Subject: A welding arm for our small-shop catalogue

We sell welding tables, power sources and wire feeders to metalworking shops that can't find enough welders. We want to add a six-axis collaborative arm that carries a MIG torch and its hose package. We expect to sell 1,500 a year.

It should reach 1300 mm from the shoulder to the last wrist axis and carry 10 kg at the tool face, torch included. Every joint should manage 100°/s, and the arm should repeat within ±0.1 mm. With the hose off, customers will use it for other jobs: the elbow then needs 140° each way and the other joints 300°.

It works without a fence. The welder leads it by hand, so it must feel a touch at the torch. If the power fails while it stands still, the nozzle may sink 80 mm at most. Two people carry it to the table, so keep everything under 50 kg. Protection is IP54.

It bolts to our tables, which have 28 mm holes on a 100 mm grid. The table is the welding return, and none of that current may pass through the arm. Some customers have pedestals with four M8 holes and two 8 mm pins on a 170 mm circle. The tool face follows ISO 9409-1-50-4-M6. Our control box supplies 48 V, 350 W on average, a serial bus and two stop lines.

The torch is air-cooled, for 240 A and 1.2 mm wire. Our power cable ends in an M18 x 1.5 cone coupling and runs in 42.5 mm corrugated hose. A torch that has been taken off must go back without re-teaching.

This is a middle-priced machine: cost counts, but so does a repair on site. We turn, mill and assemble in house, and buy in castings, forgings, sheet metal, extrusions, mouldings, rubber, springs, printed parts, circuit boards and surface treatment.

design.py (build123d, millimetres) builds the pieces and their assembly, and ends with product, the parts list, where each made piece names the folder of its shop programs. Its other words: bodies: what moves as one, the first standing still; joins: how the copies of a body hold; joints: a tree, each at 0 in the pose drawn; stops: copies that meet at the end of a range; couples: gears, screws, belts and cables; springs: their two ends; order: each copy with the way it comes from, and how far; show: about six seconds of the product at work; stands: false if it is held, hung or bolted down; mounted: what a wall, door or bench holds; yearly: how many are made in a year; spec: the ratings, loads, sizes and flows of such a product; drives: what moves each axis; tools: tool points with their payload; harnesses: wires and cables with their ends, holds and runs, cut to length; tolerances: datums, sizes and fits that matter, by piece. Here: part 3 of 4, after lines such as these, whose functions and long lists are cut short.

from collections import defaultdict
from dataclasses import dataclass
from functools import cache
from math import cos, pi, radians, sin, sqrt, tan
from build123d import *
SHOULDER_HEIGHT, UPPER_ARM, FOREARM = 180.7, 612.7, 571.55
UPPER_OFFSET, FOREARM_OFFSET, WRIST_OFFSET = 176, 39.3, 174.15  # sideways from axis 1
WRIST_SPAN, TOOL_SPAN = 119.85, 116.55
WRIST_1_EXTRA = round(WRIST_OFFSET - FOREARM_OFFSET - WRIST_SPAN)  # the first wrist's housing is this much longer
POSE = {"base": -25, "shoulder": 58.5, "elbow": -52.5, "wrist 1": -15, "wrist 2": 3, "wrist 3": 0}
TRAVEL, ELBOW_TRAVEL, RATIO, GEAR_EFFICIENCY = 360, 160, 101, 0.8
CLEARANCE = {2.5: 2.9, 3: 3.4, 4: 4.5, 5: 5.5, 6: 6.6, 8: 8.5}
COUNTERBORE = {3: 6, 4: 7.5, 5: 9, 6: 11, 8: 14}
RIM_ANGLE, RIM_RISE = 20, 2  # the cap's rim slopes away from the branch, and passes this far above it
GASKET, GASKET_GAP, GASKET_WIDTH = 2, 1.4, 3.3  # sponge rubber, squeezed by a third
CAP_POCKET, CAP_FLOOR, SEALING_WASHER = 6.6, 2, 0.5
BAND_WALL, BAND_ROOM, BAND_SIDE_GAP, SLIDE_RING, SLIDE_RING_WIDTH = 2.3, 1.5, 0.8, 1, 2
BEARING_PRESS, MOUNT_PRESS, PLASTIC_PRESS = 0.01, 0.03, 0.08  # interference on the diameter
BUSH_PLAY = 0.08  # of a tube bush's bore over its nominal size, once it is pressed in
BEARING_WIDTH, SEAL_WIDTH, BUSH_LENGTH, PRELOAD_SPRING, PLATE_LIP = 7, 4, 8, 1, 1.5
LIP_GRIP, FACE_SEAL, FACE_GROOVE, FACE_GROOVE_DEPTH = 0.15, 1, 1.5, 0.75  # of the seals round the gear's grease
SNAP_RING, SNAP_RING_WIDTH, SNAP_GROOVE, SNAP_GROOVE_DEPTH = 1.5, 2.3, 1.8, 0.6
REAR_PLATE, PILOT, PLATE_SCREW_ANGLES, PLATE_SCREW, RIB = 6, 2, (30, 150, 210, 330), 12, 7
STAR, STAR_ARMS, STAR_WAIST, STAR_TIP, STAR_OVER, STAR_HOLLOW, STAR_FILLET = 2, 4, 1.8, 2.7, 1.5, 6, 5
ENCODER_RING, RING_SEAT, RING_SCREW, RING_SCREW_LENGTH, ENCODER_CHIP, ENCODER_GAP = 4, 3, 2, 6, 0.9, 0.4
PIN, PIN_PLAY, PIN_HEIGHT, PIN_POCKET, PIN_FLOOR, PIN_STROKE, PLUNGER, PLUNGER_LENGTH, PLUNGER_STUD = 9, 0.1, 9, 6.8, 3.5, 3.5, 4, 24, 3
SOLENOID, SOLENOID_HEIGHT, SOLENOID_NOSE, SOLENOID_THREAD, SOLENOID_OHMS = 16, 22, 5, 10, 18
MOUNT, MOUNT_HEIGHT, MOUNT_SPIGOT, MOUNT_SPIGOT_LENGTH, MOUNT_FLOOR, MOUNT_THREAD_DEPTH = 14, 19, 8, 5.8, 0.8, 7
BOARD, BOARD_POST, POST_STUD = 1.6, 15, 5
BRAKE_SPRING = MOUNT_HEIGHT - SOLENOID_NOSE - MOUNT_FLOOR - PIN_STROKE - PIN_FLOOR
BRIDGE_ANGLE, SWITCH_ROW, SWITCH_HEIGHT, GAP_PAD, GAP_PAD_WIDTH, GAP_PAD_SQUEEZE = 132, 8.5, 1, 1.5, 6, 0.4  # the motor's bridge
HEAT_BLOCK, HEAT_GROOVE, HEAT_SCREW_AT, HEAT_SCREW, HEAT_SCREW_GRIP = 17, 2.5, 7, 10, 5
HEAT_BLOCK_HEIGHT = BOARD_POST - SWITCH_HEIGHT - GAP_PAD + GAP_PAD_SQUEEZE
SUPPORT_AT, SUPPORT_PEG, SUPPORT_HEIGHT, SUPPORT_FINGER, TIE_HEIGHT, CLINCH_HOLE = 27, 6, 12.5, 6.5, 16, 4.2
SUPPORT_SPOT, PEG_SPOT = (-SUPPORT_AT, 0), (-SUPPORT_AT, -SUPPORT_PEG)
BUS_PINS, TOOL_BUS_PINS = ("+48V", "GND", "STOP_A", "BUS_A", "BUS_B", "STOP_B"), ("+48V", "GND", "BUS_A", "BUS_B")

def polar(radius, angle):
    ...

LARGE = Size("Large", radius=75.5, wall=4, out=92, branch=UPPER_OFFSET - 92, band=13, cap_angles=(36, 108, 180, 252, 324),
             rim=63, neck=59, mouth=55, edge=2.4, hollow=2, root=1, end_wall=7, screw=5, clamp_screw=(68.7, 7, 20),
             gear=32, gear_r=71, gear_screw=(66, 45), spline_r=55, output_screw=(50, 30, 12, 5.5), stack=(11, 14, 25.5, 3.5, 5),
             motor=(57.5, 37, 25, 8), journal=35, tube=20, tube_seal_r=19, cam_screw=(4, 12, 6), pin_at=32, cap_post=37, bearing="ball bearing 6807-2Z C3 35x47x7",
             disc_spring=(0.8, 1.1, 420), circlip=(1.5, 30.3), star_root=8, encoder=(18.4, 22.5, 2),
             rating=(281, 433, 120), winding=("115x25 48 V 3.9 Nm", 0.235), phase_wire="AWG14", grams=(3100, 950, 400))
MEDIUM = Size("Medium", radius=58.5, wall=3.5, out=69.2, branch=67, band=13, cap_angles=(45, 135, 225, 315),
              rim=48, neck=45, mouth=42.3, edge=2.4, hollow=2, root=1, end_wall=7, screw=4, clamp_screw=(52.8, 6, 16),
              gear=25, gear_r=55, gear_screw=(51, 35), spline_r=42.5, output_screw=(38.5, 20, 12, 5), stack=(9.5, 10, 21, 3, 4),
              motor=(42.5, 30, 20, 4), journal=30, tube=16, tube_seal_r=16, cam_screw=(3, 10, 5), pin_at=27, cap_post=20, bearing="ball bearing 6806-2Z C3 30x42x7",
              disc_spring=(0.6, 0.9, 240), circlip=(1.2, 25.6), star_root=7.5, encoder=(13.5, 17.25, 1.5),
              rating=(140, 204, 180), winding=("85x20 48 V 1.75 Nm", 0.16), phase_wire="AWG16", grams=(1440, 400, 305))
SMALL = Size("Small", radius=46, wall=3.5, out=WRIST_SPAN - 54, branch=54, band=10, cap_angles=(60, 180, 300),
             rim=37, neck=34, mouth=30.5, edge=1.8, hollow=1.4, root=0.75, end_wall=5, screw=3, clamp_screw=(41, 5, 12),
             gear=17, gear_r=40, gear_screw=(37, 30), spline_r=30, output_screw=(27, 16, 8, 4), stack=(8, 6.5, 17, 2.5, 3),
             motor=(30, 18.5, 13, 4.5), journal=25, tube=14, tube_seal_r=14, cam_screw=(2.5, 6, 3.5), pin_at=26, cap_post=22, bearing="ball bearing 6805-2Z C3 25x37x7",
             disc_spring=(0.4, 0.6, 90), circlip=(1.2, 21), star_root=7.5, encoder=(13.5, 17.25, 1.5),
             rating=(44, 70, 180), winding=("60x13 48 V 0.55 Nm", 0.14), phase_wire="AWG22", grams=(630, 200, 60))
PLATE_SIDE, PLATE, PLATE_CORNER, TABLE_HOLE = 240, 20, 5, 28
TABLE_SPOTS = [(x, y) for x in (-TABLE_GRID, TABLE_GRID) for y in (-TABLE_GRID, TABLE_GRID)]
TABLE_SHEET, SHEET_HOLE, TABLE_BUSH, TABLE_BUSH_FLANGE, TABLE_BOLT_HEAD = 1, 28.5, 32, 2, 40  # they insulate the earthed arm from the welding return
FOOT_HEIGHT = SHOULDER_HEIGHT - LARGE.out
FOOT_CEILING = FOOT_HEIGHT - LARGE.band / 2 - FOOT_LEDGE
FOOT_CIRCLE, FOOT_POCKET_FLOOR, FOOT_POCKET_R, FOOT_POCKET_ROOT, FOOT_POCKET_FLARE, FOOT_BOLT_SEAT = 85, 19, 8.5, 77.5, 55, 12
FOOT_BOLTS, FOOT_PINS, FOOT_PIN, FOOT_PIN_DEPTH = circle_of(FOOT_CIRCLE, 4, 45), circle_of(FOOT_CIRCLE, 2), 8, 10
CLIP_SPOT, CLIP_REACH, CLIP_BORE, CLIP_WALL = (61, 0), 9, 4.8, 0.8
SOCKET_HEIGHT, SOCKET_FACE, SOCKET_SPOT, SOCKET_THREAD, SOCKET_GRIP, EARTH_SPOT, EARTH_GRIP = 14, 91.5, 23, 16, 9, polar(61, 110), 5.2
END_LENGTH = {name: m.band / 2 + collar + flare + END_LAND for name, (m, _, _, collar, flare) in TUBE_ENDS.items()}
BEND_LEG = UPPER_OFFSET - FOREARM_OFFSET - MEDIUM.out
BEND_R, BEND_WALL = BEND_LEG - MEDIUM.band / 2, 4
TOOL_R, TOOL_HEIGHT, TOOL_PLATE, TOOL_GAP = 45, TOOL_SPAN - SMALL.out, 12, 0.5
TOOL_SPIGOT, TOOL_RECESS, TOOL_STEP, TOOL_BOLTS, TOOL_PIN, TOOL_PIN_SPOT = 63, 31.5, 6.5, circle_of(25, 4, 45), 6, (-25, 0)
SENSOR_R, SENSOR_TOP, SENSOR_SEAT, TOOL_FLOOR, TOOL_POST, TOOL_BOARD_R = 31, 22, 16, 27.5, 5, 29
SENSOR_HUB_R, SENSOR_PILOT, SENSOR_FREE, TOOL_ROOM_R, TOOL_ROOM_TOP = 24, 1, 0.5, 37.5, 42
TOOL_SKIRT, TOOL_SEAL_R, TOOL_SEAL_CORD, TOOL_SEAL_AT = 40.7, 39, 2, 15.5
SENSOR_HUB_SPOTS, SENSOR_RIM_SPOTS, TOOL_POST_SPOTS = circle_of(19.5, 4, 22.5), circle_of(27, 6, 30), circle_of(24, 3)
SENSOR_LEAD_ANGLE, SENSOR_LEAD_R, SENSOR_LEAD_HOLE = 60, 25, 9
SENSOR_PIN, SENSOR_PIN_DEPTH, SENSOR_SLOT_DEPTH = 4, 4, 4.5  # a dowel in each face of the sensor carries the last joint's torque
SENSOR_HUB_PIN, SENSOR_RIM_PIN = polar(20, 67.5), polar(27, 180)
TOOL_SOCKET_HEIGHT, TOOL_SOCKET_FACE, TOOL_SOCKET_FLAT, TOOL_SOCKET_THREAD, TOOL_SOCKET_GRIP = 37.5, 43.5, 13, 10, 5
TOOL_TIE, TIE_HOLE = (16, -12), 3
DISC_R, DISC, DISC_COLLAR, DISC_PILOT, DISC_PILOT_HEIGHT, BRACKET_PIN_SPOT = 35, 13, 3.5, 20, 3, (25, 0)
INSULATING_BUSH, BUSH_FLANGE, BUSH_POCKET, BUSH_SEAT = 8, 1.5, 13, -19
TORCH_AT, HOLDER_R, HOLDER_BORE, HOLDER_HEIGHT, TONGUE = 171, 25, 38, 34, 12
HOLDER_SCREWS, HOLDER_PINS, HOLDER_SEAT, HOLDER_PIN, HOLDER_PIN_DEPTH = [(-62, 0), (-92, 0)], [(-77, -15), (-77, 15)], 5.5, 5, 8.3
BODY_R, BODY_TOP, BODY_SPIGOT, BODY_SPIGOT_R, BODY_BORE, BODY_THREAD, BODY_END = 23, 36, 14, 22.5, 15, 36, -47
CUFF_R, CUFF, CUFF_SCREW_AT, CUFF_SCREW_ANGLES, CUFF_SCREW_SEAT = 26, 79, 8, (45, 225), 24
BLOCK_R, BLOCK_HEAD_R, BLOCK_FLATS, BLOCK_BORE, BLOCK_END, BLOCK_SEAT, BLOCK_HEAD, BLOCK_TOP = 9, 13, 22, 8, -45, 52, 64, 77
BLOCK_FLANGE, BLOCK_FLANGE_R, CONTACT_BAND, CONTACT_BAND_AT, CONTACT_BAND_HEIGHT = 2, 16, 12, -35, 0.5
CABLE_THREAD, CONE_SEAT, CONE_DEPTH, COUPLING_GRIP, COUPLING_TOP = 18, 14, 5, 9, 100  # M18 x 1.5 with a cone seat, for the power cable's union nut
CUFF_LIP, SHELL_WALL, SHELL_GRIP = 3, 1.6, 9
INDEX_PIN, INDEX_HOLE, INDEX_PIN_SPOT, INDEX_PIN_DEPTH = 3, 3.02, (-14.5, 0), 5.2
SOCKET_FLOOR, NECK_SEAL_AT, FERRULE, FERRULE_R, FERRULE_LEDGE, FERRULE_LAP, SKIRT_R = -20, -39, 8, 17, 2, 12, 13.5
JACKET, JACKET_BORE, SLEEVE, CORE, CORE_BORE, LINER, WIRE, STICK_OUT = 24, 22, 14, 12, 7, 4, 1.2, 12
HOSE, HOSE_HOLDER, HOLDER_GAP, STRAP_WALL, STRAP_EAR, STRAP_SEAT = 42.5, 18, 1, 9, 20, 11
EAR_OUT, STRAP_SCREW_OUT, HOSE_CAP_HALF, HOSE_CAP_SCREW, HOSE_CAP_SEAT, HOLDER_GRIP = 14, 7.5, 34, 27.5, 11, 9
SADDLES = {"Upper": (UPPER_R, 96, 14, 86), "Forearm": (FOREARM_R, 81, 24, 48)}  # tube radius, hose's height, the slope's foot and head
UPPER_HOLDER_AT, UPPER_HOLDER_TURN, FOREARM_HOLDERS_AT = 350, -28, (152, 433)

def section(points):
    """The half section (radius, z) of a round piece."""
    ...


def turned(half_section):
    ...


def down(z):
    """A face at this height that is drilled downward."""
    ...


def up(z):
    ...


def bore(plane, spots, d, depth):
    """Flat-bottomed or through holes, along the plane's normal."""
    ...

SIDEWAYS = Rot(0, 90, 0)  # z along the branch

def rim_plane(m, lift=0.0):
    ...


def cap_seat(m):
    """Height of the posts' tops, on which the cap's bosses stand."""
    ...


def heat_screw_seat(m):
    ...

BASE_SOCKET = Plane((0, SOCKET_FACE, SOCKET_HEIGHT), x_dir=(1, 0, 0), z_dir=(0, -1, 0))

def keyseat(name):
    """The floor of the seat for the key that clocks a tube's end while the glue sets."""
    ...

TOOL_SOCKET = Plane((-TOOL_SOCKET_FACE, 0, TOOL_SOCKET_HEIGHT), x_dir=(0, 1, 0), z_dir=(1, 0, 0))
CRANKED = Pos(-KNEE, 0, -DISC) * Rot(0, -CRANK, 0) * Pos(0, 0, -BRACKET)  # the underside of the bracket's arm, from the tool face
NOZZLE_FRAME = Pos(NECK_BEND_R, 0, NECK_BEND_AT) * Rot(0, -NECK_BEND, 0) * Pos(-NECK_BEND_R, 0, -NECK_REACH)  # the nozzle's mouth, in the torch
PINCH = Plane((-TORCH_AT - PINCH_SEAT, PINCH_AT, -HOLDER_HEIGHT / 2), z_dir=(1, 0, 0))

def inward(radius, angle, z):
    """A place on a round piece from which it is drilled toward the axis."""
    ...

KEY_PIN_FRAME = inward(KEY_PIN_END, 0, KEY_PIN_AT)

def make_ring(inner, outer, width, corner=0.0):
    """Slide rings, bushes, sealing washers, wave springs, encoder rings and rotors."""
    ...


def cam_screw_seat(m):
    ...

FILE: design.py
def make_force_sensor():
    """Its measuring hub stands proud of the rim toward the tool, and back from it toward the housing."""
    hub, rim, under, over = SENSOR_HUB_R - 0.01, SENSOR_R - 0.01, TOOL_PLATE + SENSOR_PILOT + SENSOR_FREE, SENSOR_TOP - SENSOR_FREE
    with BuildPart() as part:
        revolve(section([(0, TOOL_PLATE), (hub, TOOL_PLATE, 0.2), (hub, under), (rim, under, 0.4), (rim, SENSOR_TOP, 0.4), (hub, SENSOR_TOP), (hub, over), (0, over)]), Axis.Z)
        bore(up(TOOL_PLATE), SENSOR_HUB_SPOTS, CLEARANCE[4], SENSOR_SEAT)
        bore(up(SENSOR_SEAT), SENSOR_HUB_SPOTS, COUNTERBORE[4], SENSOR_SEAT)
        bore(down(SENSOR_TOP), SENSOR_RIM_SPOTS, 3, 7)
        bore(up(TOOL_PLATE), [SENSOR_HUB_PIN], SENSOR_PIN, SENSOR_PIN_DEPTH)
        bore(down(SENSOR_TOP), [SENSOR_RIM_PIN], SENSOR_PIN, SENSOR_PIN_DEPTH)
    return part.part


def make_socket(thread, grip, flange, barrel, length):
    """A round panel socket; z runs into the wall."""
    return turned(section([(0, grip), (thread / 2, grip, 0.5), (thread / 2, 0), (flange / 2, 0), (flange / 2, -0.25 * length, 0.5), (barrel / 2, -0.25 * length),
                           (barrel / 2, -length, 0.4), (barrel / 2 - 1, -length), (barrel / 2 - 1, -0.5 * length), (0, -0.5 * length)]))


def make_table_bolt():
    """A quick-clamping bolt of the welding table, drawn down to the table's face."""
    shank, head, length = TABLE_HOLE / 2 - 0.08, TABLE_BOLT_HEAD / 2, TABLE_BUSH_FLANGE + PLATE + TABLE_SHEET
    with BuildPart() as part:
        revolve(section([(0, -length), (shank, -length), (shank, 0), (head, 0, 1), (head, 9, 1), (15, 9), (15, 13), (head, 13, 1), (head, 24, 2), (0, 24)]), Axis.Z)
        with BuildSketch(up(24)):
            RegularPolygon(7, 6, major_radius=False)
        extrude(amount=-8, mode=Mode.SUBTRACT)
    return part.part


def make_set_screw(d, length):
    """ISO 4026."""
    with BuildPart() as part:
        revolve(section([(0, -length), (d / 2, -length, 0.5), (d / 2, 0), (0, 0)]), Axis.Z)
        with BuildSketch():
            RegularPolygon(d / 4, 6, major_radius=False)
        extrude(amount=-0.53 * d, mode=Mode.SUBTRACT)
    return part.part


def make_cable_coupling():
    """The end of the power cable: cone nipple, union nut, and the ferrule that crimps the strands round the gas tube, drawn as one."""
    bottom, top, thread = BLOCK_TOP - COUPLING_GRIP, BLOCK_TOP + 6, CABLE_THREAD / 2
    room = section([(0, bottom), (thread, bottom), (thread, BLOCK_TOP + 2), (CONE_SEAT / 2, BLOCK_TOP + 2), (CONE_SEAT / 2, BLOCK_TOP),
                    (BLOCK_BORE / 2, BLOCK_TOP - CONE_DEPTH), (CORE_BORE / 2, BLOCK_TOP - CONE_DEPTH), (CORE_BORE / 2, COUPLING_TOP), (0, COUPLING_TOP)])
    with BuildPart() as part:
        with BuildSketch(up(bottom)):
            RegularPolygon(BLOCK_FLATS / 2, 6, major_radius=False)
        extrude(amount=top - bottom)
        with BuildSketch(up(top)):
            Circle(thread + 1)
        extrude(amount=COUPLING_TOP - top)
        revolve(room, Axis.Z, mode=Mode.SUBTRACT)
    return part.part


def make_insulating_bush():
    outer, length = INSULATING_BUSH / 2 - 0.05, -DISC - BUSH_SEAT - 0.3
    return turned(section([(3.1, -BUSH_FLANGE), (6, -BUSH_FLANGE), (6, 0), (outer, 0), (outer, length), (3.1, length)]))


def make_cable_clip():
    with BuildPart() as part:
        with BuildSketch(Plane.XZ):
            with Locations((-CLIP_REACH, 0)):
                Rectangle(CLIP_REACH + 4, CLIP_WALL, align=Align.MIN)
            with Locations((-CLIP_REACH, CLIP_BORE / 2 + CLIP_WALL)):
                Circle(CLIP_BORE / 2 + CLIP_WALL)
                Circle(CLIP_BORE / 2, mode=Mode.SUBTRACT)
        extrude(amount=4.5, both=True)
        bore(up(0), None, CLEARANCE[4], CLIP_WALL)
    return part.part


def make_sealing_washer():
    return make_ring(1.5, 2.9, SEALING_WASHER)


def make_contact_band():
    return make_ring(CORE / 2, CORE / 2 + CONTACT_BAND_HEIGHT + 0.02, CONTACT_BAND - 0.4)


def make_clinch_nut():
    return turned(section([(1.5, -0.9), (CLINCH_HOLE / 2, -0.9), (CLINCH_HOLE / 2, 0), (3.15, 0), (3.15, 1.5), (1.5, 1.5)]))


def make_rotor(m):
    return make_ring(m.rotor_seat, m.rotor_r, m.laminations, 0.3)


def ball_track(m, gap):
    r, middle = m.journal / 2 + 1.9 + gap, BEARING_WIDTH / 2
    return [(r, 0), (r, middle - 1.5), (r + 1.5, middle), (r, middle + 1.5), (r, BEARING_WIDTH)]


def make_bearing_inner_ring(m):
    return turned(section([(m.journal / 2, 0, 0.3), *ball_track(m, 0), (m.journal / 2, BEARING_WIDTH, 0.3)]))


def make_bearing_outer_ring(m):
    return turned(section([(m.bearing_r, 0, 0.3), *ball_track(m, 0.05), (m.bearing_r, BEARING_WIDTH, 0.3)]))


def make_bearing_wave_spring(m):
    return make_ring(m.bearing_r - 2.4, m.bearing_r - 0.1, PRELOAD_SPRING, 0.2)


def make_brake_disc_spring(m):
    """As fitted: its outer edge presses on the upper friction washer, and its inner edge under the circlip."""
    (sheet, height, _), inner, outer, land = m.disc_spring, m.star_seat + 0.1, m.star_hub, 0.5
    return turned(section([(inner, height - sheet), (outer - land, 0), (outer, 0), (outer, sheet), (inner + land, height), (inner, height)]))


def make_lip_seal(shaft_d, outer):
    """Its open side faces the grease."""
    shaft, lip = shaft_d / 2, shaft_d / 2 - LIP_GRIP
    return turned(section([(outer, 0), (outer, SEAL_WIDTH, 0.3), (shaft + 1, SEAL_WIDTH), (lip, 1.3), (lip, 0.7), (shaft + 0.9, 0.7),
                           (shaft + 1.7, SEAL_WIDTH - 1), (outer - 1, SEAL_WIDTH - 1), (outer - 1, 0)]))


def make_tube_bush(m):
    """Drawn as sold: pressing it in closes its bore by the whole interference."""
    return make_ring((m.tube + BUSH_PLAY + PLASTIC_PRESS) / 2, m.tube / 2 + 1 + PLASTIC_PRESS / 2, BUSH_LENGTH, 0.25)


def make_slide_ring(m):
    """It lies on the housing's step, and the band presses it there."""
    return make_ring(m.radius - SLIDE_RING_WIDTH, m.radius, SLIDE_RING, 0.25)


def make_motor_encoder_ring(m):
    """A cup that is bonded over the shaft's end, with its magnet tracks toward the board."""
    hub, face = m.ring_seat + 1.5, m.z_board - ENCODER_CHIP - ENCODER_GAP - m.z_ring
    return turned(section([(m.ring_seat, 0.3, 0.25), (hub, 0.3), (hub, RING_SEAT), (m.ring_r, RING_SEAT), (m.ring_r, face), (m.shaft_bore, face),
                           (m.shaft_bore, RING_SEAT), (m.ring_seat, RING_SEAT)]))


def make_output_encoder_ring(m):
    """A set screw holds it on the cable tube, so that it comes off to free the board."""
    ring = make_ring(m.tube / 2 - 0.5, m.ring_r, ENCODER_RING, 0.25)
    with BuildPart() as part:
        add(ring)
        bore(Plane((0, 0, ENCODER_RING / 2), z_dir=(1, 0, 0)), None, RING_SCREW, m.ring_r)
    return part.part


# ================================================================ the arm in its pose
# A housing's frame has z along its axis toward the cap and x along its branch. A clamp's frame has z into the toothed flange and x at the wide tooth.
TABLE = Pos(0, 0, TABLE_SHEET) * Rot(0, 0, -POSE["base"])
FOOT = TABLE * Pos(0, 0, PLATE)
BASE = FOOT * Pos(0, 0, SHOULDER_HEIGHT) * Rot(0, 0, 90 + POSE["base"])
SHOULDER = BASE * Pos(UPPER_OFFSET, 0, 0) * SIDEWAYS * Rot(0, 0, 90 + POSE["shoulder"])
ELBOW = SHOULDER * Pos(UPPER_ARM, 0, 0) * Rot(0, 0, 180)
BEND = ELBOW * Pos(0, 0, FOREARM_OFFSET - UPPER_OFFSET) * Rot(0, 0, 180 + POSE["elbow"])
WRIST_1 = BEND * Pos(FOREARM, 0, 0) * Rot(0, 180, 0)
WRIST_2 = WRIST_1 * Rot(0, 0, POSE["wrist 1"]) * Pos(0, 0, FOREARM_OFFSET - WRIST_OFFSET) * SIDEWAYS * Rot(0, 0, 180)
WRIST_3 = WRIST_2 * Rot(0, 0, POSE["wrist 2"] - 90) * Pos(0, 0, -WRIST_SPAN) * SIDEWAYS * Rot(0, 0, 180)
TOOL = WRIST_3 * Rot(0, 0, POSE["wrist 3"]) * Pos(0, 0, -TOOL_SPAN)
HOLDER = TOOL * CRANKED
TORCH = HOLDER * Pos(-TORCH_AT, 0, 0)
MOUTH = TORCH * NOZZLE_FRAME
FLIPPED = Rot(180, 0, 0)
UP, DOWN = (0, 0, 1), (0, 0, -1)

PLACES, BODIES = defaultdict(list), defaultdict(list)
PIECES, JOINS, JOINTS, COUPLES, DRIVES, STOPS, SPRINGS, ORDER, HARNESSES = {}, [], [], [], [], [], [], [], []


def point(frame, *xyz):
    return [round(v, 3) for v in (frame * Pos(*xyz)).position]


def way(frame, xyz):
    return [round(v, 6) for v in (frame * Pos(*xyz)).position - frame.position]


def several(piece, body, frames):
    """Places copies of a piece on a body, and gives their names."""
    names = [f"{piece}-{len(PLACES[piece]) + k + 1}" for k in range(len(frames))]
    PLACES[piece] += frames
    BODIES[body] += names
    return names


def one(piece, body, frame):
    return several(piece, body, [frame])[0]


def pattern(frame, spots, z, turn=Location()):
    return [frame * Pos(x, y, z) * turn for x, y in spots]


def step(names, frame=None, side=UP, travel=60):
    names = [names] if isinstance(names, str) else names
    return {"put": names, "from": way(frame, side), "travel": travel} if frame else {"put": names}


def group(name, steps, *fitting):
    return [{"group": name, "steps": steps}, step("@" + name, *fitting)]


def branch_of(housing, m):
    return housing * Pos(m.branch, 0, 0) * SIDEWAYS

class Module:
    """One joint: the housing's side lies on the link case, the output flange on the link output."""

    def __init__(self, name, m, housing, clamp, case, output, case_moves=False, extra=0, padded=False):
        self.name, self.m, self.clamp, self.housing_frame, self.extra = name, m, clamp, housing, extra
        self.frame = f = housing * Pos(0, 0, -m.out - extra)
        rotor, pin, slip, size, far = name + " rotor", name + " brake", name + " brake slip", m.name + " ", round(m.z_top + 40)
        self.housing = one("Long small housing" if extra else size + "housing", case, housing)
        self.stator = one(size + "stator", case, f * Pos(0, 0, m.z_stator))
        rear = one(size + "rear plate", case, f)
        rear_screws = several(f"Screw M3x{PLATE_SCREW}", case, pattern(f, m.plate_spots, m.z_rear))
        preload = one(size + "bearing wave spring", case, f * Pos(0, 0, m.z_bearing + BEARING_WIDTH))
        shaft, magnets = one(size + "motor shaft", rotor, f), one(size + "rotor", rotor, f * Pos(0, 0, m.z_stator))
        bearings = [[one(size + "bearing inner ring", rotor, f * Pos(0, 0, z)), one(size + "bearing outer ring", case, f * Pos(0, 0, z))]
                    for z in (m.z_locating, m.z_bearing)]
        bore_ring = one(size + "bore snap ring", case, f * Pos(0, 0, m.z_shoulder))
        shaft_ring = one(size + "shaft snap ring", rotor, f * Pos(0, 0, m.z_locating - SNAP_RING))
        bush = one(size + "tube bush", rotor, f * Pos(0, 0, m.z_shaft_end - BUSH_LENGTH))
        front, seal = one(size + "front plate", case, f), one(size + "shaft seal", case, f * Pos(0, 0, m.z_seal))
        flexspline, cam = one(size + "flexspline", case, f), one(size + "wave generator", rotor, f)
        spline = one(size + "circular spline", output, clamp)
        gear = [flexspline, one(size + "outer race", case, f), one(size + "inner race", output, clamp), spline, cam]
        gear_screws = several(f"Screw M{m.screw}x{m.gear_screw[1]}", case, pattern(f, m.gear_spots, m.z_outer, FLIPPED))
        cam_screws = several("Screw M{}x{}".format(*m.cam_screw), rotor, pattern(f, m.cam_spots, cam_screw_seat(m), FLIPPED))
        self.flange, tube = one(size + "output flange", output, clamp), one(size + "cable tube", output, clamp)
        output_screws = several(f"Screw M{m.screw}x{m.output_screw[1]}", output, pattern(clamp, m.output_spots, m.output_screw[3], FLIPPED))
        tube_seal = one(size + "tube seal", rotor, f * Pos(0, 0, m.z_cam))
        brim_ring = one(size + "brim O-ring", case, f * Pos(0, 0, m.z_front + FACE_GROOVE_DEPTH / 2))
        flange_ring = one(size + "flange O-ring", output, clamp * Pos(0, 0, m.z_spline - FACE_GROOVE_DEPTH / 2))
        slide_ring = one(size + "slide ring", case, f * Pos(0, 0, m.band / 2))
        star = one(size + "brake star", slip, f * Pos(0, 0, m.z_star))
        linings = several(size + "friction washer", rotor, [f * Pos(0, 0, z) for z in (m.z_clutch, m.z_star + STAR)])
        star_spring = one(size + "brake disc spring", rotor, f * Pos(0, 0, m.z_disc_spring))
        circlip = one(size + "circlip", rotor, f * Pos(0, 0, m.z_circlip))
        motor_ring = one(size + "motor encoder ring", rotor, f * Pos(0, 0, m.z_ring))
        mount = one("Solenoid mount", case, f * Pos(*m.pin_spot, m.z_rear))
        lifted = f * Pos(*m.pin_spot, m.z_rear + MOUNT_FLOOR + PIN_STROKE)  # drawn under power, with the brake released
        brake_pin, spring = one("Brake pin", pin, lifted), one("Brake spring", case, lifted * Pos(0, 0, PIN_FLOOR))
        board_posts = several(f"Post M3x{BOARD_POST}", case, pattern(f, m.post_spots, m.z_rear))
        self.board = one(size + "drive board", case, f * Pos(0, 0, m.z_board))
        self.solenoid = one("Brake solenoid", case, f * Pos(*m.pin_spot, m.z_rear + MOUNT_HEIGHT))
        plunger = one("Solenoid plunger", pin, lifted * Pos(0, 0, PIN_FLOOR))
        clinch_nuts = several("Clinch nut", case, pattern(f, (SUPPORT_SPOT, m.tie_spot), m.z_board, FLIPPED))
        self.tie_post = one(f"Post M3x{BOARD_POST}", case, f * Pos(*m.tie_spot, m.z_top) * Rot(0, 0, 30))
        output_ring = one(size + "output encoder ring", output, clamp * Pos(0, 0, m.z_output_ring))
        ring_screw = one("Ring screw", output, clamp * Pos(m.tube / 2 - 0.53 + RING_SCREW_LENGTH, 0, m.z_output_ring + ENCODER_RING / 2) * SIDEWAYS)
        self.support = one("Cable support", case, f * Pos(0, 0, m.z_top))
        self.support_screw = one("Screw M3x16", case, f * Pos(*SUPPORT_SPOT, m.z_top + SUPPORT_HEIGHT))
        cap_posts = several(f"Post M3x{m.cap_post + extra}", case, pattern(f, m.post_spots, m.z_top))
        gasket = one(size + "cap gasket", case, housing * rim_plane(m).location * Pos(0, 0, GASKET_GAP * cos(radians(RIM_ANGLE)) - GASKET))
        cap = one("Small cap with pad" if padded else size + "cap", case, housing)
        washers = several("Sealing washer", case, pattern(housing, m.post_spots, cap_seat(m) + CAP_FLOOR))
        cap_screws = several("Cap screw", case, pattern(housing, m.post_spots, cap_seat(m) + CAP_FLOOR + SEALING_WASHER))

        plate_steps = [step(rear), step(mount, f, UP)]
        if m.cooled:
            block = one("Heat block", case, f * m.bridge * Pos(0, 0, m.z_rear))
            block_screws = several(f"Screw M3x{HEAT_SCREW}", case, pattern(f, m.heat_spots, heat_screw_seat(m), FLIPPED))
            pads = several("Gap pad", case, pattern(f * m.bridge, [(0, -SWITCH_ROW), (0, SWITCH_ROW)], m.z_rear + HEAT_BLOCK_HEIGHT))
            plate_steps += [step(block, f, UP), step(block_screws, f, DOWN), step(pads, f, UP)]
            JOINS.extend([pad, block, "glue"] for pad in pads)

        # The locating bearing is pressed into the front plate by its outer ring; a sleeve through the seal's bore backs its inner ring as the shaft goes in.
        # Two lip seals, outside and inside the hollow shaft, and two O-rings shut the gear's grease in; a thimble on the cable tube's tail opens the inner lip.
        shaft_steps = group(rotor, [step(shaft), step(magnets, f, UP), step(bearings[1], f, UP), step(bush, f, UP)], f, UP)
        self.steps = [
            step(self.housing), step(self.stator, f, DOWN, far), *group(name + " rear plate", plate_steps, f, UP, far),
            step(rear_screws, f, UP, far), step(preload, f, DOWN, far),
            *group(name + " front plate", [step(front), step(bearings[0], f, UP), step(bore_ring, f, UP), *shaft_steps,
                                           step(shaft_ring, f, DOWN), step(seal, f, DOWN), step(brim_ring, f, DOWN)], f, DOWN, far),
            step(gear, f, DOWN, far), step(gear_screws, f, DOWN, far), step(cam_screws, f, DOWN, far), step(tube_seal, f, DOWN, far),
            *group(name + " output", [step(self.flange), step(tube, f, UP), step(flange_ring, f, UP, far)], f, DOWN, far),
            step(output_screws, f, DOWN), step(slide_ring, f, DOWN),
            *[step(names, f, UP, far) for names in (linings[0], star, linings[1], star_spring, circlip, motor_ring, board_posts)],
            *group(name + " board", [step(self.board), step(clinch_nuts, f, DOWN), step(self.tie_post, f, UP)], f, UP, far),
            *group(name + " output ring", [step(output_ring), step(ring_screw, clamp, (1, 0, 0))], f, UP, far), step(cap_posts, f, UP, far),
            *group(pin, [step([self.solenoid, plunger]), step(spring, f, DOWN), step(brake_pin, f, DOWN)], f, UP, far),
            step(self.support, f, UP, far), step(self.support_screw, f, UP, far)]
        self.closing = [*group(name + " cap", [step(cap), step(gasket, f, DOWN)], f, UP, far), step(washers, f, UP, far), step(cap_screws, f, UP, far)]
        JOINS.extend([[self.stator, self.housing, "glue"], [magnets, shaft, "glue"], *[[inner, shaft, "press"] for inner, _ in bearings],
                      [bush, shaft, "press"], [seal, front, "press"], [tube, self.flange, "glue"], [circlip, shaft, "snap"], [bearings[0][1], front, "press"],
                      [bore_ring, front, "snap"], [shaft_ring, shaft, "snap"], [mount, rear, "press"], [tube_seal, cam, "press"],
                      [motor_ring, shaft, "glue"], *[[nut, self.board, "press"] for nut in clinch_nuts], [gasket, cap, "glue"]])

        axis, travel = {"at": point(f, 0, 0, m.z_outer), "axis": way(f, UP)}, ELBOW_TRAVEL if name == "elbow" else TRAVEL
        on, moves = (output, case) if case_moves else (case, output)
        JOINTS.extend([{"name": name, "type": "hinge", "on": on, "moves": moves, **axis, "range": [-travel - POSE[name], travel - POSE[name]]},
                       {"name": rotor, "type": "hinge", "on": case, "moves": rotor, **axis},
                       {"name": slip, "type": "hinge", "on": rotor, "moves": slip, "at": point(f, 0, 0, m.z_star), "axis": way(f, UP), "holds_by": [linings[1], star]},
                       {"name": pin, "type": "slide", "on": case, "moves": pin, "at": point(lifted, 0, 0, 0), "axis": way(f, DOWN), "range": [0, PIN_STROKE]}])
        COUPLES.append({"follows": rotor, "drive": name, "ratio": -RATIO if case_moves else RATIO, "between": [cam, spline], "unit": True})
        DRIVES.extend([{"joint": name, "by": [self.stator, magnets], **dict(zip(("rated", "peak", "speed"), m.rating)), "brake": True},
                       {"joint": pin, "by": [self.solenoid, plunger], "rated": 2.4, "peak": 3, "speed": 150}])
        STOPS.extend([{"joint": pin, "at": 0, "between": [plunger, self.solenoid]}, {"joint": pin, "at": PIN_STROKE, "between": [brake_pin, mount]}])
        SPRINGS.append({"copy": spring, "from": [case, point(lifted, 0, 0, PIN_FLOOR + BRAKE_SPRING)], "to": [pin, point(lifted, 0, 0, PIN_FLOOR)]})


def connect(m, frame, body, toothed, hollowed):
    """Closes a connection: two clamp halves, two screws, and the band that is stretched over them. Gives the band's name."""
    sides = [frame, frame * Rot(0, 0, 180)]
    at, seat, length = m.clamp_screw
    halves = several(m.name + " clamp half", body, sides)
    screws = several(f"Screw M{m.screw}x{length}", body, [side * Pos(at, seat, 0) * Rot(-90, 0, 0) for side in sides])
    band = one(m.name + " band", body, frame)
    ORDER.extend(step(name, side, (0, 1, 0), 90) for name, side in zip(halves + screws, sides * 2))
    ORDER.append({"put": [band], "in_place": "opened"})
    JOINS.extend([half, flange, "clamp"] for half in halves for flange in (toothed, hollowed))
    return band


def tube_link(name, body, tube, first, first_frame, second, second_frame):
    """A tube with its two toothed ends keyed and bonded in, put on what is there."""
    middle = one(tube, body, first_frame * Pos(0, 0, END_LENGTH[first]))
    steps = [step(middle)]
    for piece, frame in ((first, first_frame), (second, second_frame)):
        seat = frame * keyseat(piece).location
        end, key = one(piece, body, frame), one("Tube key", body, seat)
        JOINS.extend([[end, middle, "glue"], [key, end, "glue"]])
        steps += group("keyed " + piece.lower(), [step(end), step(key, seat)], frame, DOWN)
    ORDER.extend(group(name, steps, first_frame, UP))


def hose_holder(size, body, tube_copy, frame):
    """Saddle and strap clamp the tube, and the cap closes on the hose. Gives the hose's hold."""
    tube, hose = SADDLES[size][:2]
    saddle, strap, cap = one(size + " saddle", body, frame), one(size + " strap", body, frame), one("Hose cap", body, frame * Pos(0, hose, 0))
    lower = several("Screw M5x20", body, [frame * Pos(side * (tube + STRAP_SCREW_OUT), -STRAP_SEAT, 0) * Rot(90, 0, 0) for side in (-1, 1)])
    upper = several("Screw M5x20", body, [frame * Pos(side * HOSE_CAP_SCREW, hose + HOSE_CAP_SEAT, 0) * Rot(-90, 0, 0) for side in (-1, 1)])
    JOINS.append([strap, tube_copy, "clamp"])
    ORDER.extend([step(saddle, frame, (0, 1, 0)), step(strap, frame, (0, -1, 0)), step(lower, frame, (0, -1, 0))])
    HOSE_CAP_STEPS.extend([step(cap, frame, (0, 1, 0)), step(upper, frame, (0, 1, 0))])
    return {"by": saddle, "at": point(frame, 0, hose, 0), "along": way(frame, UP)}


# Plate and foot
one("Insulating sheet", "foot", TABLE * Pos(0, 0, -TABLE_SHEET))
one("Adapter plate", "foot", TABLE)
one("Foot", "foot", FOOT)
TABLE_BUSHES = several("Table bolt bush", "foot", pattern(TABLE, TABLE_SPOTS, PLATE))
TABLE_BOLTS = several("Table bolt", "foot", pattern(TABLE, TABLE_SPOTS, PLATE + TABLE_BUSH_FLANGE))
FOOT_DOWELS = several("Dowel 8x20", "foot", pattern(FOOT, FOOT_PINS, -FOOT_PIN_DEPTH - 2))
EARTH_SCREW = one("Screw M4x6", "foot", FOOT * Pos(*EARTH_SPOT, FOOT_CEILING + EARTH_GRIP - 6) * FLIPPED)
CLIP = FOOT * Pos(*CLIP_SPOT, FOOT_CEILING) * FLIPPED
CLIP_STEPS = [step(one(piece, "foot", CLIP * Pos(0, 0, z)), FOOT, DOWN, 90) for piece, z in (("Cable clip", 0), ("Screw M4x6", CLIP_WALL))]
one("Base socket", "foot", FOOT * BASE_SOCKET.location)
JOINS += [[pin, "Adapter plate-1", "press"] for pin in FOOT_DOWELS]
ORDER += [step("Insulating sheet-1"), step("Adapter plate-1", TABLE), step(TABLE_BUSHES, TABLE), step(TABLE_BOLTS, TABLE), step(FOOT_DOWELS, TABLE),
          *group("wired foot", [step("Foot-1"), step("Base socket-1", FOOT, (0, 1, 0)), step(EARTH_SCREW, FOOT, DOWN, 90), *CLIP_STEPS], FOOT),
          step(several("Screw M8x30", "foot", pattern(FOOT, FOOT_BOLTS, FOOT_BOLT_SEAT)), FOOT, UP, 120)]

# Base, shoulder, upper arm and elbow
J1 = Module("base", LARGE, BASE, FOOT * Pos(0, 0, FOOT_HEIGHT), "base link", "foot", case_moves=True)
ORDER += group("base joint", J1.steps, BASE, UP)
connect(LARGE, J1.clamp, "foot", J1.flange, "Foot-1")
J2 = Module("shoulder", LARGE, SHOULDER, branch_of(BASE, LARGE), "upper arm", "base link", case_moves=True)
ORDER += group("shoulder joint", J2.steps, SHOULDER, UP)
connect(LARGE, J2.clamp, "base link", J2.flange, J1.housing)
UPPER_ENDS = branch_of(SHOULDER, LARGE), branch_of(ELBOW, MEDIUM)
tube_link("upper tube", "upper arm", "Upper tube", "Shoulder flare", UPPER_ENDS[0], "Elbow collar", UPPER_ENDS[1])
connect(LARGE, UPPER_ENDS[0], "upper arm", "Shoulder flare-1", J2.housing)
J3 = Module("elbow", MEDIUM, ELBOW, BEND * Pos(0, 0, BEND_LEG), "upper arm", "forearm")
ORDER += group("elbow joint", J3.steps, UPPER_ENDS[1], DOWN)
connect(MEDIUM, UPPER_ENDS[1], "upper arm", "Elbow collar-1", J3.housing)

# Forearm and wrists
ORDER.append(step(one("Elbow bend", "forearm", BEND), BEND, DOWN))
connect(MEDIUM, J3.clamp, "forearm", J3.flange, "Elbow bend-1")
FOREARM_ENDS = BEND * Pos(BEND_LEG, 0, 0) * SIDEWAYS, branch_of(WRIST_1, SMALL)
tube_link("forearm tube", "forearm", "Forearm tube", "Elbow flare", FOREARM_ENDS[0], "Wrist collar", FOREARM_ENDS[1])
connect(MEDIUM, FOREARM_ENDS[0], "forearm", "Elbow flare-1", "Elbow bend-1")
J4 = Module("wrist 1", SMALL, WRIST_1, branch_of(WRIST_2, SMALL), "forearm", "wrist 1 link", extra=WRIST_1_EXTRA)
ORDER += group("wrist 1 joint", J4.steps, FOREARM_ENDS[1], DOWN)
connect(SMALL, FOREARM_ENDS[1], "forearm", "Wrist collar-1", J4.housing)
J5 = Module("wrist 2", SMALL, WRIST_2, branch_of(WRIST_3, SMALL), "wrist 1 link", "wrist 2 link", padded=True)
ORDER += group("wrist 2 joint", J5.steps, J4.clamp, DOWN)
connect(SMALL, J4.clamp, "wrist 1 link", J4.flange, J5.housing)
J6 = Module("wrist 3", SMALL, WRIST_3, TOOL * Pos(0, 0, TOOL_HEIGHT), "wrist 2 link", "tool")
ORDER += group("wrist 3 joint", J6.steps, J5.clamp, DOWN)
connect(SMALL, J5.clamp, "wrist 2 link", J5.flange, J6.housing)

# Tool flange
SENSOR_DOWELS = several("Dowel 4x8", "tool", [TOOL * Pos(*SENSOR_HUB_PIN, TOOL_PLATE + SENSOR_PIN_DEPTH) * FLIPPED,
                                              TOOL * Pos(*SENSOR_RIM_PIN, SENSOR_TOP - SENSOR_PIN_DEPTH)])
ORDER += group("tool flange", [
    step(one("Tool plate", "tool", TOOL)),
    {"put": [one("Tool seal", "tool", TOOL * Pos(0, 0, TOOL_SEAL_AT))], "in_place": "opened"},
    *group("sensor", [step(one("Force sensor", "tool", TOOL)), step(SENSOR_DOWELS[0], TOOL, DOWN), step(SENSOR_DOWELS[1], TOOL, UP)], TOOL),
    step(several("Screw M4x10", "tool", pattern(TOOL, SENSOR_HUB_SPOTS, SENSOR_SEAT)), TOOL),
    step(one("Sensor housing", "tool", TOOL), TOOL),
    step(several("Screw M3x10", "tool", pattern(TOOL, SENSOR_RIM_SPOTS, TOOL_FLOOR)), TOOL),
    step(one("Tool socket", "tool", TOOL * TOOL_SOCKET.location), TOOL, (-1, 0, 0)),
    step(several(f"Post M3x{TOOL_POST}", "tool", pattern(TOOL, TOOL_POST_SPOTS, TOOL_FLOOR)), TOOL),
    step(one("Tool board", "tool", TOOL * Pos(0, 0, TOOL_FLOOR + TOOL_POST)), TOOL),
    step(several("Pan screw", "tool", pattern(TOOL, TOOL_POST_SPOTS, TOOL_FLOOR + TOOL_POST + BOARD)), TOOL)], TOOL, DOWN)
connect(SMALL, J6.clamp, "tool", J6.flange, "Sensor housing-1")
MODULES = (J1, J2, J3, J4, J5, J6)
ORDER += [closing for module in MODULES for closing in module.closing]

# Bracket and torch holder
TOOL_DOWELS = several("Dowel 6x12", "tool", [TOOL * Pos(*TOOL_PIN_SPOT, -TOOL_STEP), TOOL * Pos(*BRACKET_PIN_SPOT, TOOL_STEP - DISC) * FLIPPED])
HOLDER_DOWELS = several("Dowel 5x16", "tool", pattern(HOLDER, HOLDER_PINS, HOLDER_PIN_DEPTH, FLIPPED))
JOINS += [[pin, "Insulating disc-1", "press"] for pin in TOOL_DOWELS] + [[pin, "Torch bracket-1", "press"] for pin in HOLDER_DOWELS]
JOINS += [[pin, "Force sensor-1", "press"] for pin in SENSOR_DOWELS]
ORDER += [
    *group("disc", [step(one("Insulating disc", "tool", TOOL)), step(TOOL_DOWELS[0], TOOL, UP), step(TOOL_DOWELS[1], TOOL, DOWN)], TOOL, DOWN),
    step(one("Torch bracket", "tool", TOOL), TOOL, DOWN),
    step(several("Insulating bush", "tool", pattern(TOOL, TOOL_BOLTS, BUSH_SEAT)), TOOL, DOWN),
    step(several("Screw M6x30", "tool", pattern(TOOL, TOOL_BOLTS, BUSH_SEAT - BUSH_FLANGE, FLIPPED)), TOOL, DOWN),
    step(HOLDER_DOWELS, HOLDER, DOWN),
    step(one("Torch holder", "tool", HOLDER), HOLDER, DOWN),
    step(several("Screw M6x20", "tool", pattern(HOLDER, HOLDER_SCREWS, -HOLDER_SEAT, FLIPPED)), HOLDER, DOWN)]

# Torch. The bent jacket is swung over the sleeved core from the tip's end: it needs 7 mm of play to pass the bend, and has 8.
# The core is pushed up to bare the plug's flats for the spanner, before the diffuser goes on.
JACKET_SWING_AT, JACKET_SWING = (305, 0, -95), 38
ORDER += [
    *group("torch", [step(one("Torch body", "tool", TORCH)), step(one("Body insulator", "tool", TORCH), TORCH, UP, 120),
                     step(one("Dowel 4x8", "tool", TORCH * KEY_PIN_FRAME.location), TORCH, (1, 0, 0)),
                     step(one("Power block", "tool", TORCH), TORCH, UP, 120),
                     {"put": [one("Contact band", "tool", TORCH * Pos(0, 0, CONTACT_BAND_AT + 0.2))], "in_place": "opened"},  # curled up, it springs open in its groove
                     {"put": [one("Neck seal", "tool", TORCH * Pos(0, 0, NECK_SEAL_AT))], "in_place": "opened"}], TORCH, UP),
    step(one("Screw M5x20", "tool", HOLDER * PINCH.location * FLIPPED), HOLDER, (-1, 0, 0)),
    *group("neck", [step(one("Neck core", "tool", TORCH)),
                    {"put": [one("Neck sleeve", "tool", TORCH)], "along": "Neck core-1"},
                    {"group": "jacket", "steps": [step(one("Neck jacket", "tool", TORCH)), step(one("Neck ferrule", "tool", TORCH), TORCH)]},
                    {**step("@jacket", MOUTH, DOWN), "turn": {"at": point(TORCH, *JACKET_SWING_AT), "axis": way(TORCH, (0, -1, 0)), "angle": JACKET_SWING}},
                    *[step(one(piece, "tool", TORCH), TORCH) for piece in ("Neck spacer", "Neck plug")],
                    {"put": [one("Collar nut", "tool", TORCH)], "along": "Neck jacket-1"},
                    *group("diffuser", [step(one("Gas diffuser", "tool", MOUTH)), step(one("Nozzle insulator", "tool", MOUTH), MOUTH, UP)], MOUTH, DOWN),
                    step(one("Dowel 3x10", "tool", TORCH * Pos(*INDEX_PIN_SPOT, BODY_END - INDEX_PIN_DEPTH)), TORCH)], TORCH, DOWN),
    *[step(one(piece, "tool", MOUTH), MOUTH, DOWN, 100) for piece in ("Contact tip", "Nozzle")],
    step(one("Cable coupling", "tool", TORCH), TORCH),
    *[{"put": [one(piece, "tool", TORCH)], "in_place": "threaded"} for piece in ("Liner", "Welding wire")]]
JOINS += [["Torch holder-1", "Torch body-1", "clamp"], ["Body insulator-1", "Torch body-1", "press"], ["Power block-1", "Body insulator-1", "press"],
          ["Dowel 4x8-3", "Torch body-1", "press"], ["Neck ferrule-1", "Neck jacket-1", "solder"], ["Neck spacer-1", "Neck ferrule-1", "press"],
          ["Dowel 3x10-1", "Neck ferrule-1", "press"]]

# Hose holders and cuff
HOSE_CAP_STEPS = []
HOSE_HOLDS = {"upper": hose_holder("Upper", "upper arm", "Upper tube-1", SHOULDER * Pos(UPPER_HOLDER_AT, 0, 0) * Rot(UPPER_HOLDER_TURN, 0, 0) * SIDEWAYS),
              "elbow": hose_holder("Forearm", "forearm", "Forearm tube-1", BEND * Pos(FOREARM_HOLDERS_AT[0], 0, 0) * SIDEWAYS),
              "wrist": hose_holder("Forearm", "forearm", "Forearm tube-1", BEND * Pos(FOREARM_HOLDERS_AT[1], 0, 0) * SIDEWAYS)}
LAST_STRAP_SCREW = ORDER[-1]["put"][-1]
CUFF_SCREWS = [TORCH * inward(CUFF_SCREW_SEAT, angle, BODY_TOP + CUFF_SCREW_AT).location * FLIPPED for angle in CUFF_SCREW_ANGLES]
ORDER += [*[step(one("Hose shell", "tool", side), side, (0, 1, 0)) for side in (TORCH, TORCH * Rot(0, 0, 180))],
          step(one("Cuff", "tool", TORCH), TORCH, UP, 90),  # it waits on the hose until the cable is coupled
          *[step(one("Cuff screw", "tool", frame), frame) for frame in CUFF_SCREWS], *HOSE_CAP_STEPS]


# ================================================================ wiring
# 48 V comes from the control box, which is left out, to the base socket: 7.3 A (350 W) in the mean, the controller
# plans the moves so that they take 12.8 A (615 W) at most, for seconds; no large joint gives its full torque at full speed.
# That rail and a twisted RS-485 pair run from board to board through every axis, and two stop lines as far as the last joint's board. Each board makes its own 12 V (1 A), 5 V and 3.3 V.
# In each joint: the motor hangs on the board's bridge (J3), the brake's solenoid on its 12 V switch (J4), and both encoders' chips sit on the board.
# The solenoid pulls in on the full 12 V (0.67 A; still 1.8 N at 100 C, against 0.8 N), and is then held at 50% duty.
# The stop lines come from the control box's safety relay: 48 V, limited to 0.1 A. On each drive board they hold shut two switches in series,
# which feed the gate drivers and the solenoid. If either line goes dead, the bridges stop and the brake pins drop, whatever rail and firmware do.
# The stop button has the drives ramp down, and the relay opens both lines and the rail's contactors 0.5 s later in any case (stop category 1).
# Each joint has a second, checking processor, and each of the two can open one of the switches.
# The control box fuses the rail at 12 A, and its brake resistor lies on the arm's side of the contactors.
# Each board fuses the thinner wires that lead on from it, and has a suppressor diode for a rail that is cut off from that resistor.
# A TVS array at the socket guards each data pair that leaves a board.
# The arm is earthed through the base socket alone: a sheet and bushes insulate it from the table, and a disc and bushes from the torch.
# Welding current, gas and wire come from a source of their own.
# The tool board reads the force sensor (J3) and serves the M8 socket (J2) with 12 V
def harness(name, after, ends, runs, wires, **more):
    HARNESSES.append({"name": name, "after": after, "ends": ends, "runs": runs, "wires": wires, **more})
    return HARNESSES[-1]


def socket(board, ref, **more):
    return {"board": board, "ref": ref, **more}


def fixed_end(copy, by, frame, at, out, row=None, **more):
    return {"on": copy, "by": by, "at": point(frame, *at), "out": way(frame, out), **({"row": way(frame, row)} if row else {}), **more}


def points(frame, *places):
    return [point(frame, *place) for place in places]


def over_the_axis(j):
    """From the board's socket J1 over to the tie above the cable tube."""
    m, (x, y) = j.m, j.m.sockets["J1"]
    arch = m.z_top + BUS_ARCH[m]
    return [BUS_TAIL[m], *points(j.frame, (0.85 * x, 0.85 * y, arch - 2), (0.5 * x, 0.5 * y, arch), (0.2 * x, 0.2 * y, arch - 2))]


def down_the_axis(j):
    return points(j.frame, (0, 0, j.m.z_top), (0, 0, j.m.z_shoulder))


def over_the_edge(j):
    """From the board's socket J2 over to the tie post beside the notch."""
    m, (x, y) = j.m, j.m.sockets["J2"]
    arch, edge = m.z_top + BUS_ARCH[m] - 2, m.tie_spot[0] + BESIDE_POST
    return [BRANCH_TAIL[m], *points(j.frame, (0.85 * x + 0.15 * edge, 0.85 * y, arch - 3), (0.5 * (x + edge), 0.5 * y, arch), (edge - 1, 0.1 * y, arch - 6))]


def to_the_branch(j):
    """From the tie post down the notch and out through the branch."""
    m = j.m
    under = min(0, m.z_top - m.out - j.extra - 12)
    return [point(j.frame, m.stator_r + 5, 0, m.z_board - 2), *points(j.housing_frame, (m.branch - 6, 0, under), (m.branch + 5, 0, -1))]


def axis_tie(j, **more):
    return {"tie": j.support, "at": point(j.frame, 0, 0, j.m.z_top + TIE_HEIGHT), "along": way(j.frame, UP), **more}


def post_tie(j):
    return {"tie": j.tie_post, "at": point(j.frame, j.m.tie_spot[0] + BESIDE_POST, 0, j.m.z_top + POST_TIE), "along": way(j.frame, UP)}


def bus(name, after, size, amps, first, last, holds, legs, cover=None, plus="+48V_OUT>+48V", far_pins=BUS_PINS):
    """It is held near both plugs. Up to these holds all its wires are laid up together; between them they lie loose where a joint twists them.
    The data pair is twisted in itself from plug to plug, a turn in 25 mm. In the two long tubes, beside the welding cable, a jacket keeps that lay;
    elsewhere it has none, so that it bears a whole turn of the joint."""
    pins = {net: (BUS_PINS.index(net) + 1, pin) for pin, net in enumerate(far_pins, 1)}
    kinds = {"+48V": (f"{size} silicone red", amps), "GND": (f"{size} silicone black", amps),
             "STOP_A": ("AWG28 silicone orange", 0.01), "STOP_B": ("AWG28 silicone violet", 0.01)}
    pair, cables = {"BUS_A": "white", "BUS_B": "grey"}, []
    if cover:
        cables.append({"kind": "2x0.08 twisted pair robot cable", "d": 2, "from": "a", "to": "b",
                       "cores": [[net, *map(str, pins[net]), colour, 0.05] for net, colour in pair.items()]})
    else:
        kinds.update({net: ("AWG28 silicone twisted pair " + colour, 0.05) for net, colour in pair.items()})
    wires = [[plus if net == "+48V" else net, f"a.{a}", f"b.{b}", *kinds[net]] for net, (a, b) in pins.items() if net in kinds]
    stops = ["a", *holds, "b"]
    runs = [{"via": [start, *leg, end], **({"cover": kind} if kind else {})}
            for start, leg, end, kind in zip(stops, legs, stops[1:], ("twisted", cover, "twisted"))]
    ends = {key: {**end, "keyed": f"a label that says {label}"} if "board" in end else end for key, end, label in (("a", first, "OUT"), ("b", last, "IN"))}
    return harness(name + " bus", after, ends, runs, wires, holds=holds, cables=cables)


BUS_ARCH, BUS_TAIL, BRANCH_TAIL = {LARGE: 38, MEDIUM: 29, SMALL: 28}, {LARGE: 75, MEDIUM: 55, SMALL: 43}, {LARGE: 60, MEDIUM: 43, SMALL: 35}
MOTOR_LEAD, BRAKE_LEAD = {LARGE: 112, MEDIUM: 90, SMALL: 72}, {LARGE: 52, MEDIUM: 44, SMALL: 40}
MOTOR_ARCH, MOTOR_PLUG_AMPS = {LARGE: 40, MEDIUM: 28, SMALL: 24}, {LARGE: 23, MEDIUM: 16, SMALL: 10}
TO_THE_DAB, BESIDE_POST, POST_TIE, MINI_FIT_AMPS = 11, 6, 12, 13  # the large bus plugs have high-current contacts
for j in MODULES:
    m, (x, y), (u, v) = j.m, j.m.sockets["J3"], j.m.sockets["J4"]
    coil_top = m.z_rear + MOUNT_HEIGHT + SOLENOID_HEIGHT
    root, out, start, holds = m.stator_r - 4.5, UP, [MOTOR_LEAD[m], point(j.frame, 0, m.stator_r - 3, m.z_rear)], {}
    if m.lead_r < m.star_r:  # the leads are glued down on the motor's barrel as the stator is bonded, and rise outside the star
        holds["dab"] = {"by": "glue", "on": j.housing, "at": point(j.frame, 0, m.stator_r + 3.5, m.z_seat + 2.5), "along": way(j.frame, (0, 1, 0)), "after": j.stator}
        root, out, start = m.lead_r + 2, (0, 0.6, 0.8), [TO_THE_DAB, "dab", MOTOR_LEAD[m], point(j.frame, 0, m.stator_r + 9, m.z_rear + 2)]
    harness(j.name + " motor", j.support_screw,
            {"motor": fixed_end(j.stator, "lead", j.frame, (0, root, m.z_stator_end + m.end_turns), out, (1, 0, 0)),
             "drive": socket(j.board, "J3", fitted_in_place=True, amps=MOTOR_PLUG_AMPS[m])},
            [["motor", *start, *points(j.frame, (0, m.stator_r + 5, m.z_board), (0, m.stator_r + 3, m.z_top + MOTOR_ARCH[m] - 11),
                                       (0.5 * x, 0.5 * (y + m.stator_r), m.z_top + MOTOR_ARCH[m])), "drive"]],
            [[net, f"motor.{pin}", f"drive.{pin}", f"{m.phase_wire} silicone {colour}", m.amps] for pin, net, colour in zip((1, 2, 3), "UVW", ("yellow", "blue", "brown"))],
            holds=holds)
    harness(j.name + " brake", j.support_screw,
            {"coil": fixed_end(j.solenoid, "lead", j.frame, (*m.pin_spot, coil_top), UP, (0, 1, 0)), "drive": socket(j.board, "J4")},
            [["coil", BRAKE_LEAD[m], *points(j.frame, (0.3 * u, 0.3 * v - 0.7 * m.pin_at, coil_top + 4), (0.9 * u, 0.9 * v - 0.1 * m.pin_at, coil_top - 4)), "drive"]],
            [["+12V_SAFE", "coil.1", "drive.1", "AWG28 silicone red", 0.35], ["BRAKE", "coil.2", "drive.2", "AWG28 silicone black", 0.35]])

# The foot is wired while it lies open on the bench; its bus is threaded up the first cable tube as the base joint goes on.
INLET = bus("base", "Base socket-1", "AWG16", 7.3,
            fixed_end("Base socket-1", "solder", FOOT, (0, SOCKET_FACE - SOCKET_GRIP, SOCKET_HEIGHT), (0, -1, 0), (1, 0, 0), pitch=2),
            socket(J1.board, "J1", after="Large band-1", fitted_in_place=True, amps=MINI_FIT_AMPS),
            {"clip": {"by": "Cable clip-1", "at": point(CLIP, -CLIP_REACH, 0, CLIP_BORE / 2 + CLIP_WALL), "along": way(FOOT, (0, 1, 0)), "after": "Cable clip-1"},
             "tie": axis_tie(J1, after="Large band-1")},
            [[130, *points(FOOT, (10, 52, 20), (42, 30, 55))], [305, *points(FOOT, (44, -34, 52), (14, -30, 34), (0, -6, 48), (0, 0, 80)), *down_the_axis(J1)[::-1]],
             over_the_axis(J1)[::-1]], plus="+48V")
INLET["ends"]["earth"] = fixed_end(EARTH_SCREW, "ring M4", FOOT, (*EARTH_SPOT, FOOT_CEILING), (0, -1, 0), DOWN, after=EARTH_SCREW)
INLET["runs"].append(["a", 120, *points(FOOT, (-8, 50, SOCKET_HEIGHT + 2), (-18, 24, 45)), "earth"])
INLET["wires"].append(["PE", "a.7", "earth.1", "AWG16 silicone green-yellow"])
bus("shoulder", "Large band-2", "AWG18", 5.5, socket(J1.board, "J2", amps=MINI_FIT_AMPS), socket(J2.board, "J1", fitted_in_place=True, amps=MINI_FIT_AMPS),
    {"post": post_tie(J1), "tie": axis_tie(J2)}, [over_the_edge(J1), [216, *to_the_branch(J1), *down_the_axis(J2)[::-1]], over_the_axis(J2)[::-1]])

bus("upper arm", "Medium band-1", "AWG18", 3.5, socket(J2.board, "J2"), socket(J3.board, "J2", amps=8.5), {"shoulder": post_tie(J2), "elbow": post_tie(J3)},
    [over_the_edge(J2), [597, *to_the_branch(J2), *to_the_branch(J3)[::-1]], over_the_edge(J3)[::-1]], "braid")
# The first wrist's board lies deep: it goes in with its bus plugged and tied, which is threaded back through the forearm as the wrist goes on.
bus("forearm", J4.tie_post, "AWG20", 2.2, socket(J3.board, "J1", after="Small band-1", fitted_in_place=True), socket(J4.board, "J2"),
    {"tie": axis_tie(J3, after="Small band-1"), "post": post_tie(J4)},
    [over_the_axis(J3), [742, *down_the_axis(J3), *points(BEND, (0, 0, BEND_R), (17, 0, 17), (BEND_LEG, 0, 0)), *to_the_branch(J4)[::-1]], over_the_edge(J4)[::-1]], "braid")
for j, next_one, band, amps in ((J4, J5, "Small band-2", 1.6), (J5, J6, "Small band-3", 1)):
    bus(next_one.name, band, "AWG24", amps, socket(j.board, "J1", fitted_in_place=True), socket(next_one.board, "J2"), {"tie": axis_tie(j), "post": post_tie(next_one)},
        [over_the_axis(j), [156, *down_the_axis(j), *to_the_branch(next_one)[::-1]], over_the_edge(next_one)[::-1]])

# The tool flange comes with its bus plugged in and tied down; this is threaded up the last cable tube as the flange goes on.
TOOL_TOP = TOOL_FLOOR + TOOL_POST + BOARD
bus("tool", "Pan screw-1", "AWG24", 0.3, socket(J6.board, "J1", after="Small band-4", fitted_in_place=True), socket("Tool board-1", "J1"),
    {"tie": axis_tie(J6, after="Small band-4"), "board": {"tie": "Tool board-1", "at": point(TOOL, *TOOL_TIE, TOOL_TOP + 1.7), "along": way(TOOL, (0, 1, 0))}},
    [over_the_axis(J6), [156, *down_the_axis(J6), *points(TOOL, (0, 0, TOOL_HEIGHT), (-1, -8, TOOL_TOP + 8), (2, -20, TOOL_TOP + 5), (12, -21, TOOL_TOP + 3))],
     [36, *points(TOOL, (16, -3, TOOL_TOP + 8), (14, 3, TOOL_TOP + 16))]], far_pins=TOOL_BUS_PINS)

x, y = polar(SENSOR_LEAD_R, SENSOR_LEAD_ANGLE)
harness("tool socket", "Pan screw-1",
        {"socket": fixed_end("Tool socket-1", "lead", TOOL, (TOOL_SOCKET_GRIP - TOOL_SOCKET_FACE, 0, TOOL_SOCKET_HEIGHT), (1, 0, 0), (0, 1, 0), pitch=0.8),
         "board": socket("Tool board-1", "J2", fitted_in_place=True)}, [["socket", 20, "board"]],
        [[net, f"socket.{pin}", f"board.{pin}", "AWG28 PTFE " + colour, 0.5] for pin, (net, colour) in enumerate(
            zip(("AI3", "AI2", "TO0", "TO1", "+12V", "TI0", "TI1", "GND"), ("white", "brown", "green", "yellow", "grey", "pink", "blue", "red")), 1)])
harness("force sensor", "Pan screw-1",
        {"sensor": fixed_end("Force sensor-1", "lead", TOOL, (x, y, SENSOR_TOP), UP, (1, 0, 0)), "board": socket("Tool board-1", "J3")},
        [["sensor", 45, *points(TOOL, (x, y, TOOL_TOP + 6), (x / 2, y - 4, TOOL_TOP + 14)), "board"]],
        [[net, f"sensor.{pin}", f"board.{pin}", "AWG28 PTFE " + colour, 0.1] for pin, (net, colour) in enumerate(
            zip(("+12V", "GND", "SENSOR_A", "SENSOR_B"), ("red", "black", "white", "grey")), 1)])

# The hose package arches from the torch over the wrist, passes the three holders, and hangs away behind the base toward the wire feeder.
# The joints' ranges are the bare arm's: the hose can't follow them, and a welding program keeps within its slack.
# In it lies the usual power cable of a robot torch: fine copper strands round a gas tube, through which the liner runs.
HOSE_END = BODY_TOP + CUFF - CUFF_LIP - SHELL_GRIP + 2
harness("welding hose", LAST_STRAP_SCREW,
        {"torch": fixed_end("Cable coupling-1", "lead", TORCH, (0, 0, COUPLING_TOP), UP), "feeder": {"by": "open", "at": [588, 160, 213], "out": [-0.5, 0, -0.87]}},
        [["torch", HOSE_END - COUPLING_TOP, "cuff"],
         {"via": ["cuff", 717, [-1251, 177, 862], [-1238, 170, 914], [-1205, 158, 967], [-1149, 140, 999], [-1085, 118, 1007], [-1024, 98, 993],
                  [-962, 78, 958], [-897, 60, 918], [-823, 45, 875], "wrist", 283, [-613, 39, 824],
                  "elbow", 535, [-358, 55, 821], [-266, 100, 801], [-192, 140, 741], [-145, 145, 634],
                  "upper", 967, [-55, 135, 442], [13, 142, 351], [83, 150, 268], [153, 156, 187], [224, 160, 127], [315, 160, 91], [408, 160, 81],
                  [502, 160, 113], [564, 160, 175], "feeder"], "cover": "conduit 32"}],
        [["WELD", "torch.1", "feeder.1", "70 mm2 silicone black", 240]],
        holds={"cuff": {"by": "Hose shell-1", "at": point(TORCH, 0, 0, HOSE_END), "along": way(TORCH, UP)}, **HOSE_HOLDS})


# ================================================================ list of pieces
def made(name, material, finish, **more):
    PIECES[name] = {"folder": name.lower().replace(" ", "_"), "material": material, "finish": finish, **more}


def bought(name, catalogue, **more):
    PIECES[name] = {"bought": catalogue, **more}


def thread(male, d, pitch, start, end, spot=(0, 0)):
    return {"male": male, "d": d, "pitch": pitch, "from": [*spot, start], "to": [*spot, end]}


# The caps' screws go in dry on their sealing washers, as thread locker cracks PC-ABS.
# Every other screw, post and stud in the arm is set with thread locker, which also seals the tool face's holes and each wave generator's pilot;
GREY, BLUE, BRIGHT, BLACK_ANODISED = "#9d9b96 paint", "#a5d0ea plastic", "aluminium", "black anodised"
CAST, WROUGHT, STRONG = "aluminium A356", "aluminium 6061-T6", "aluminium 7075-T6"
STEEL = {"material": "steel", "finish": "steel"}
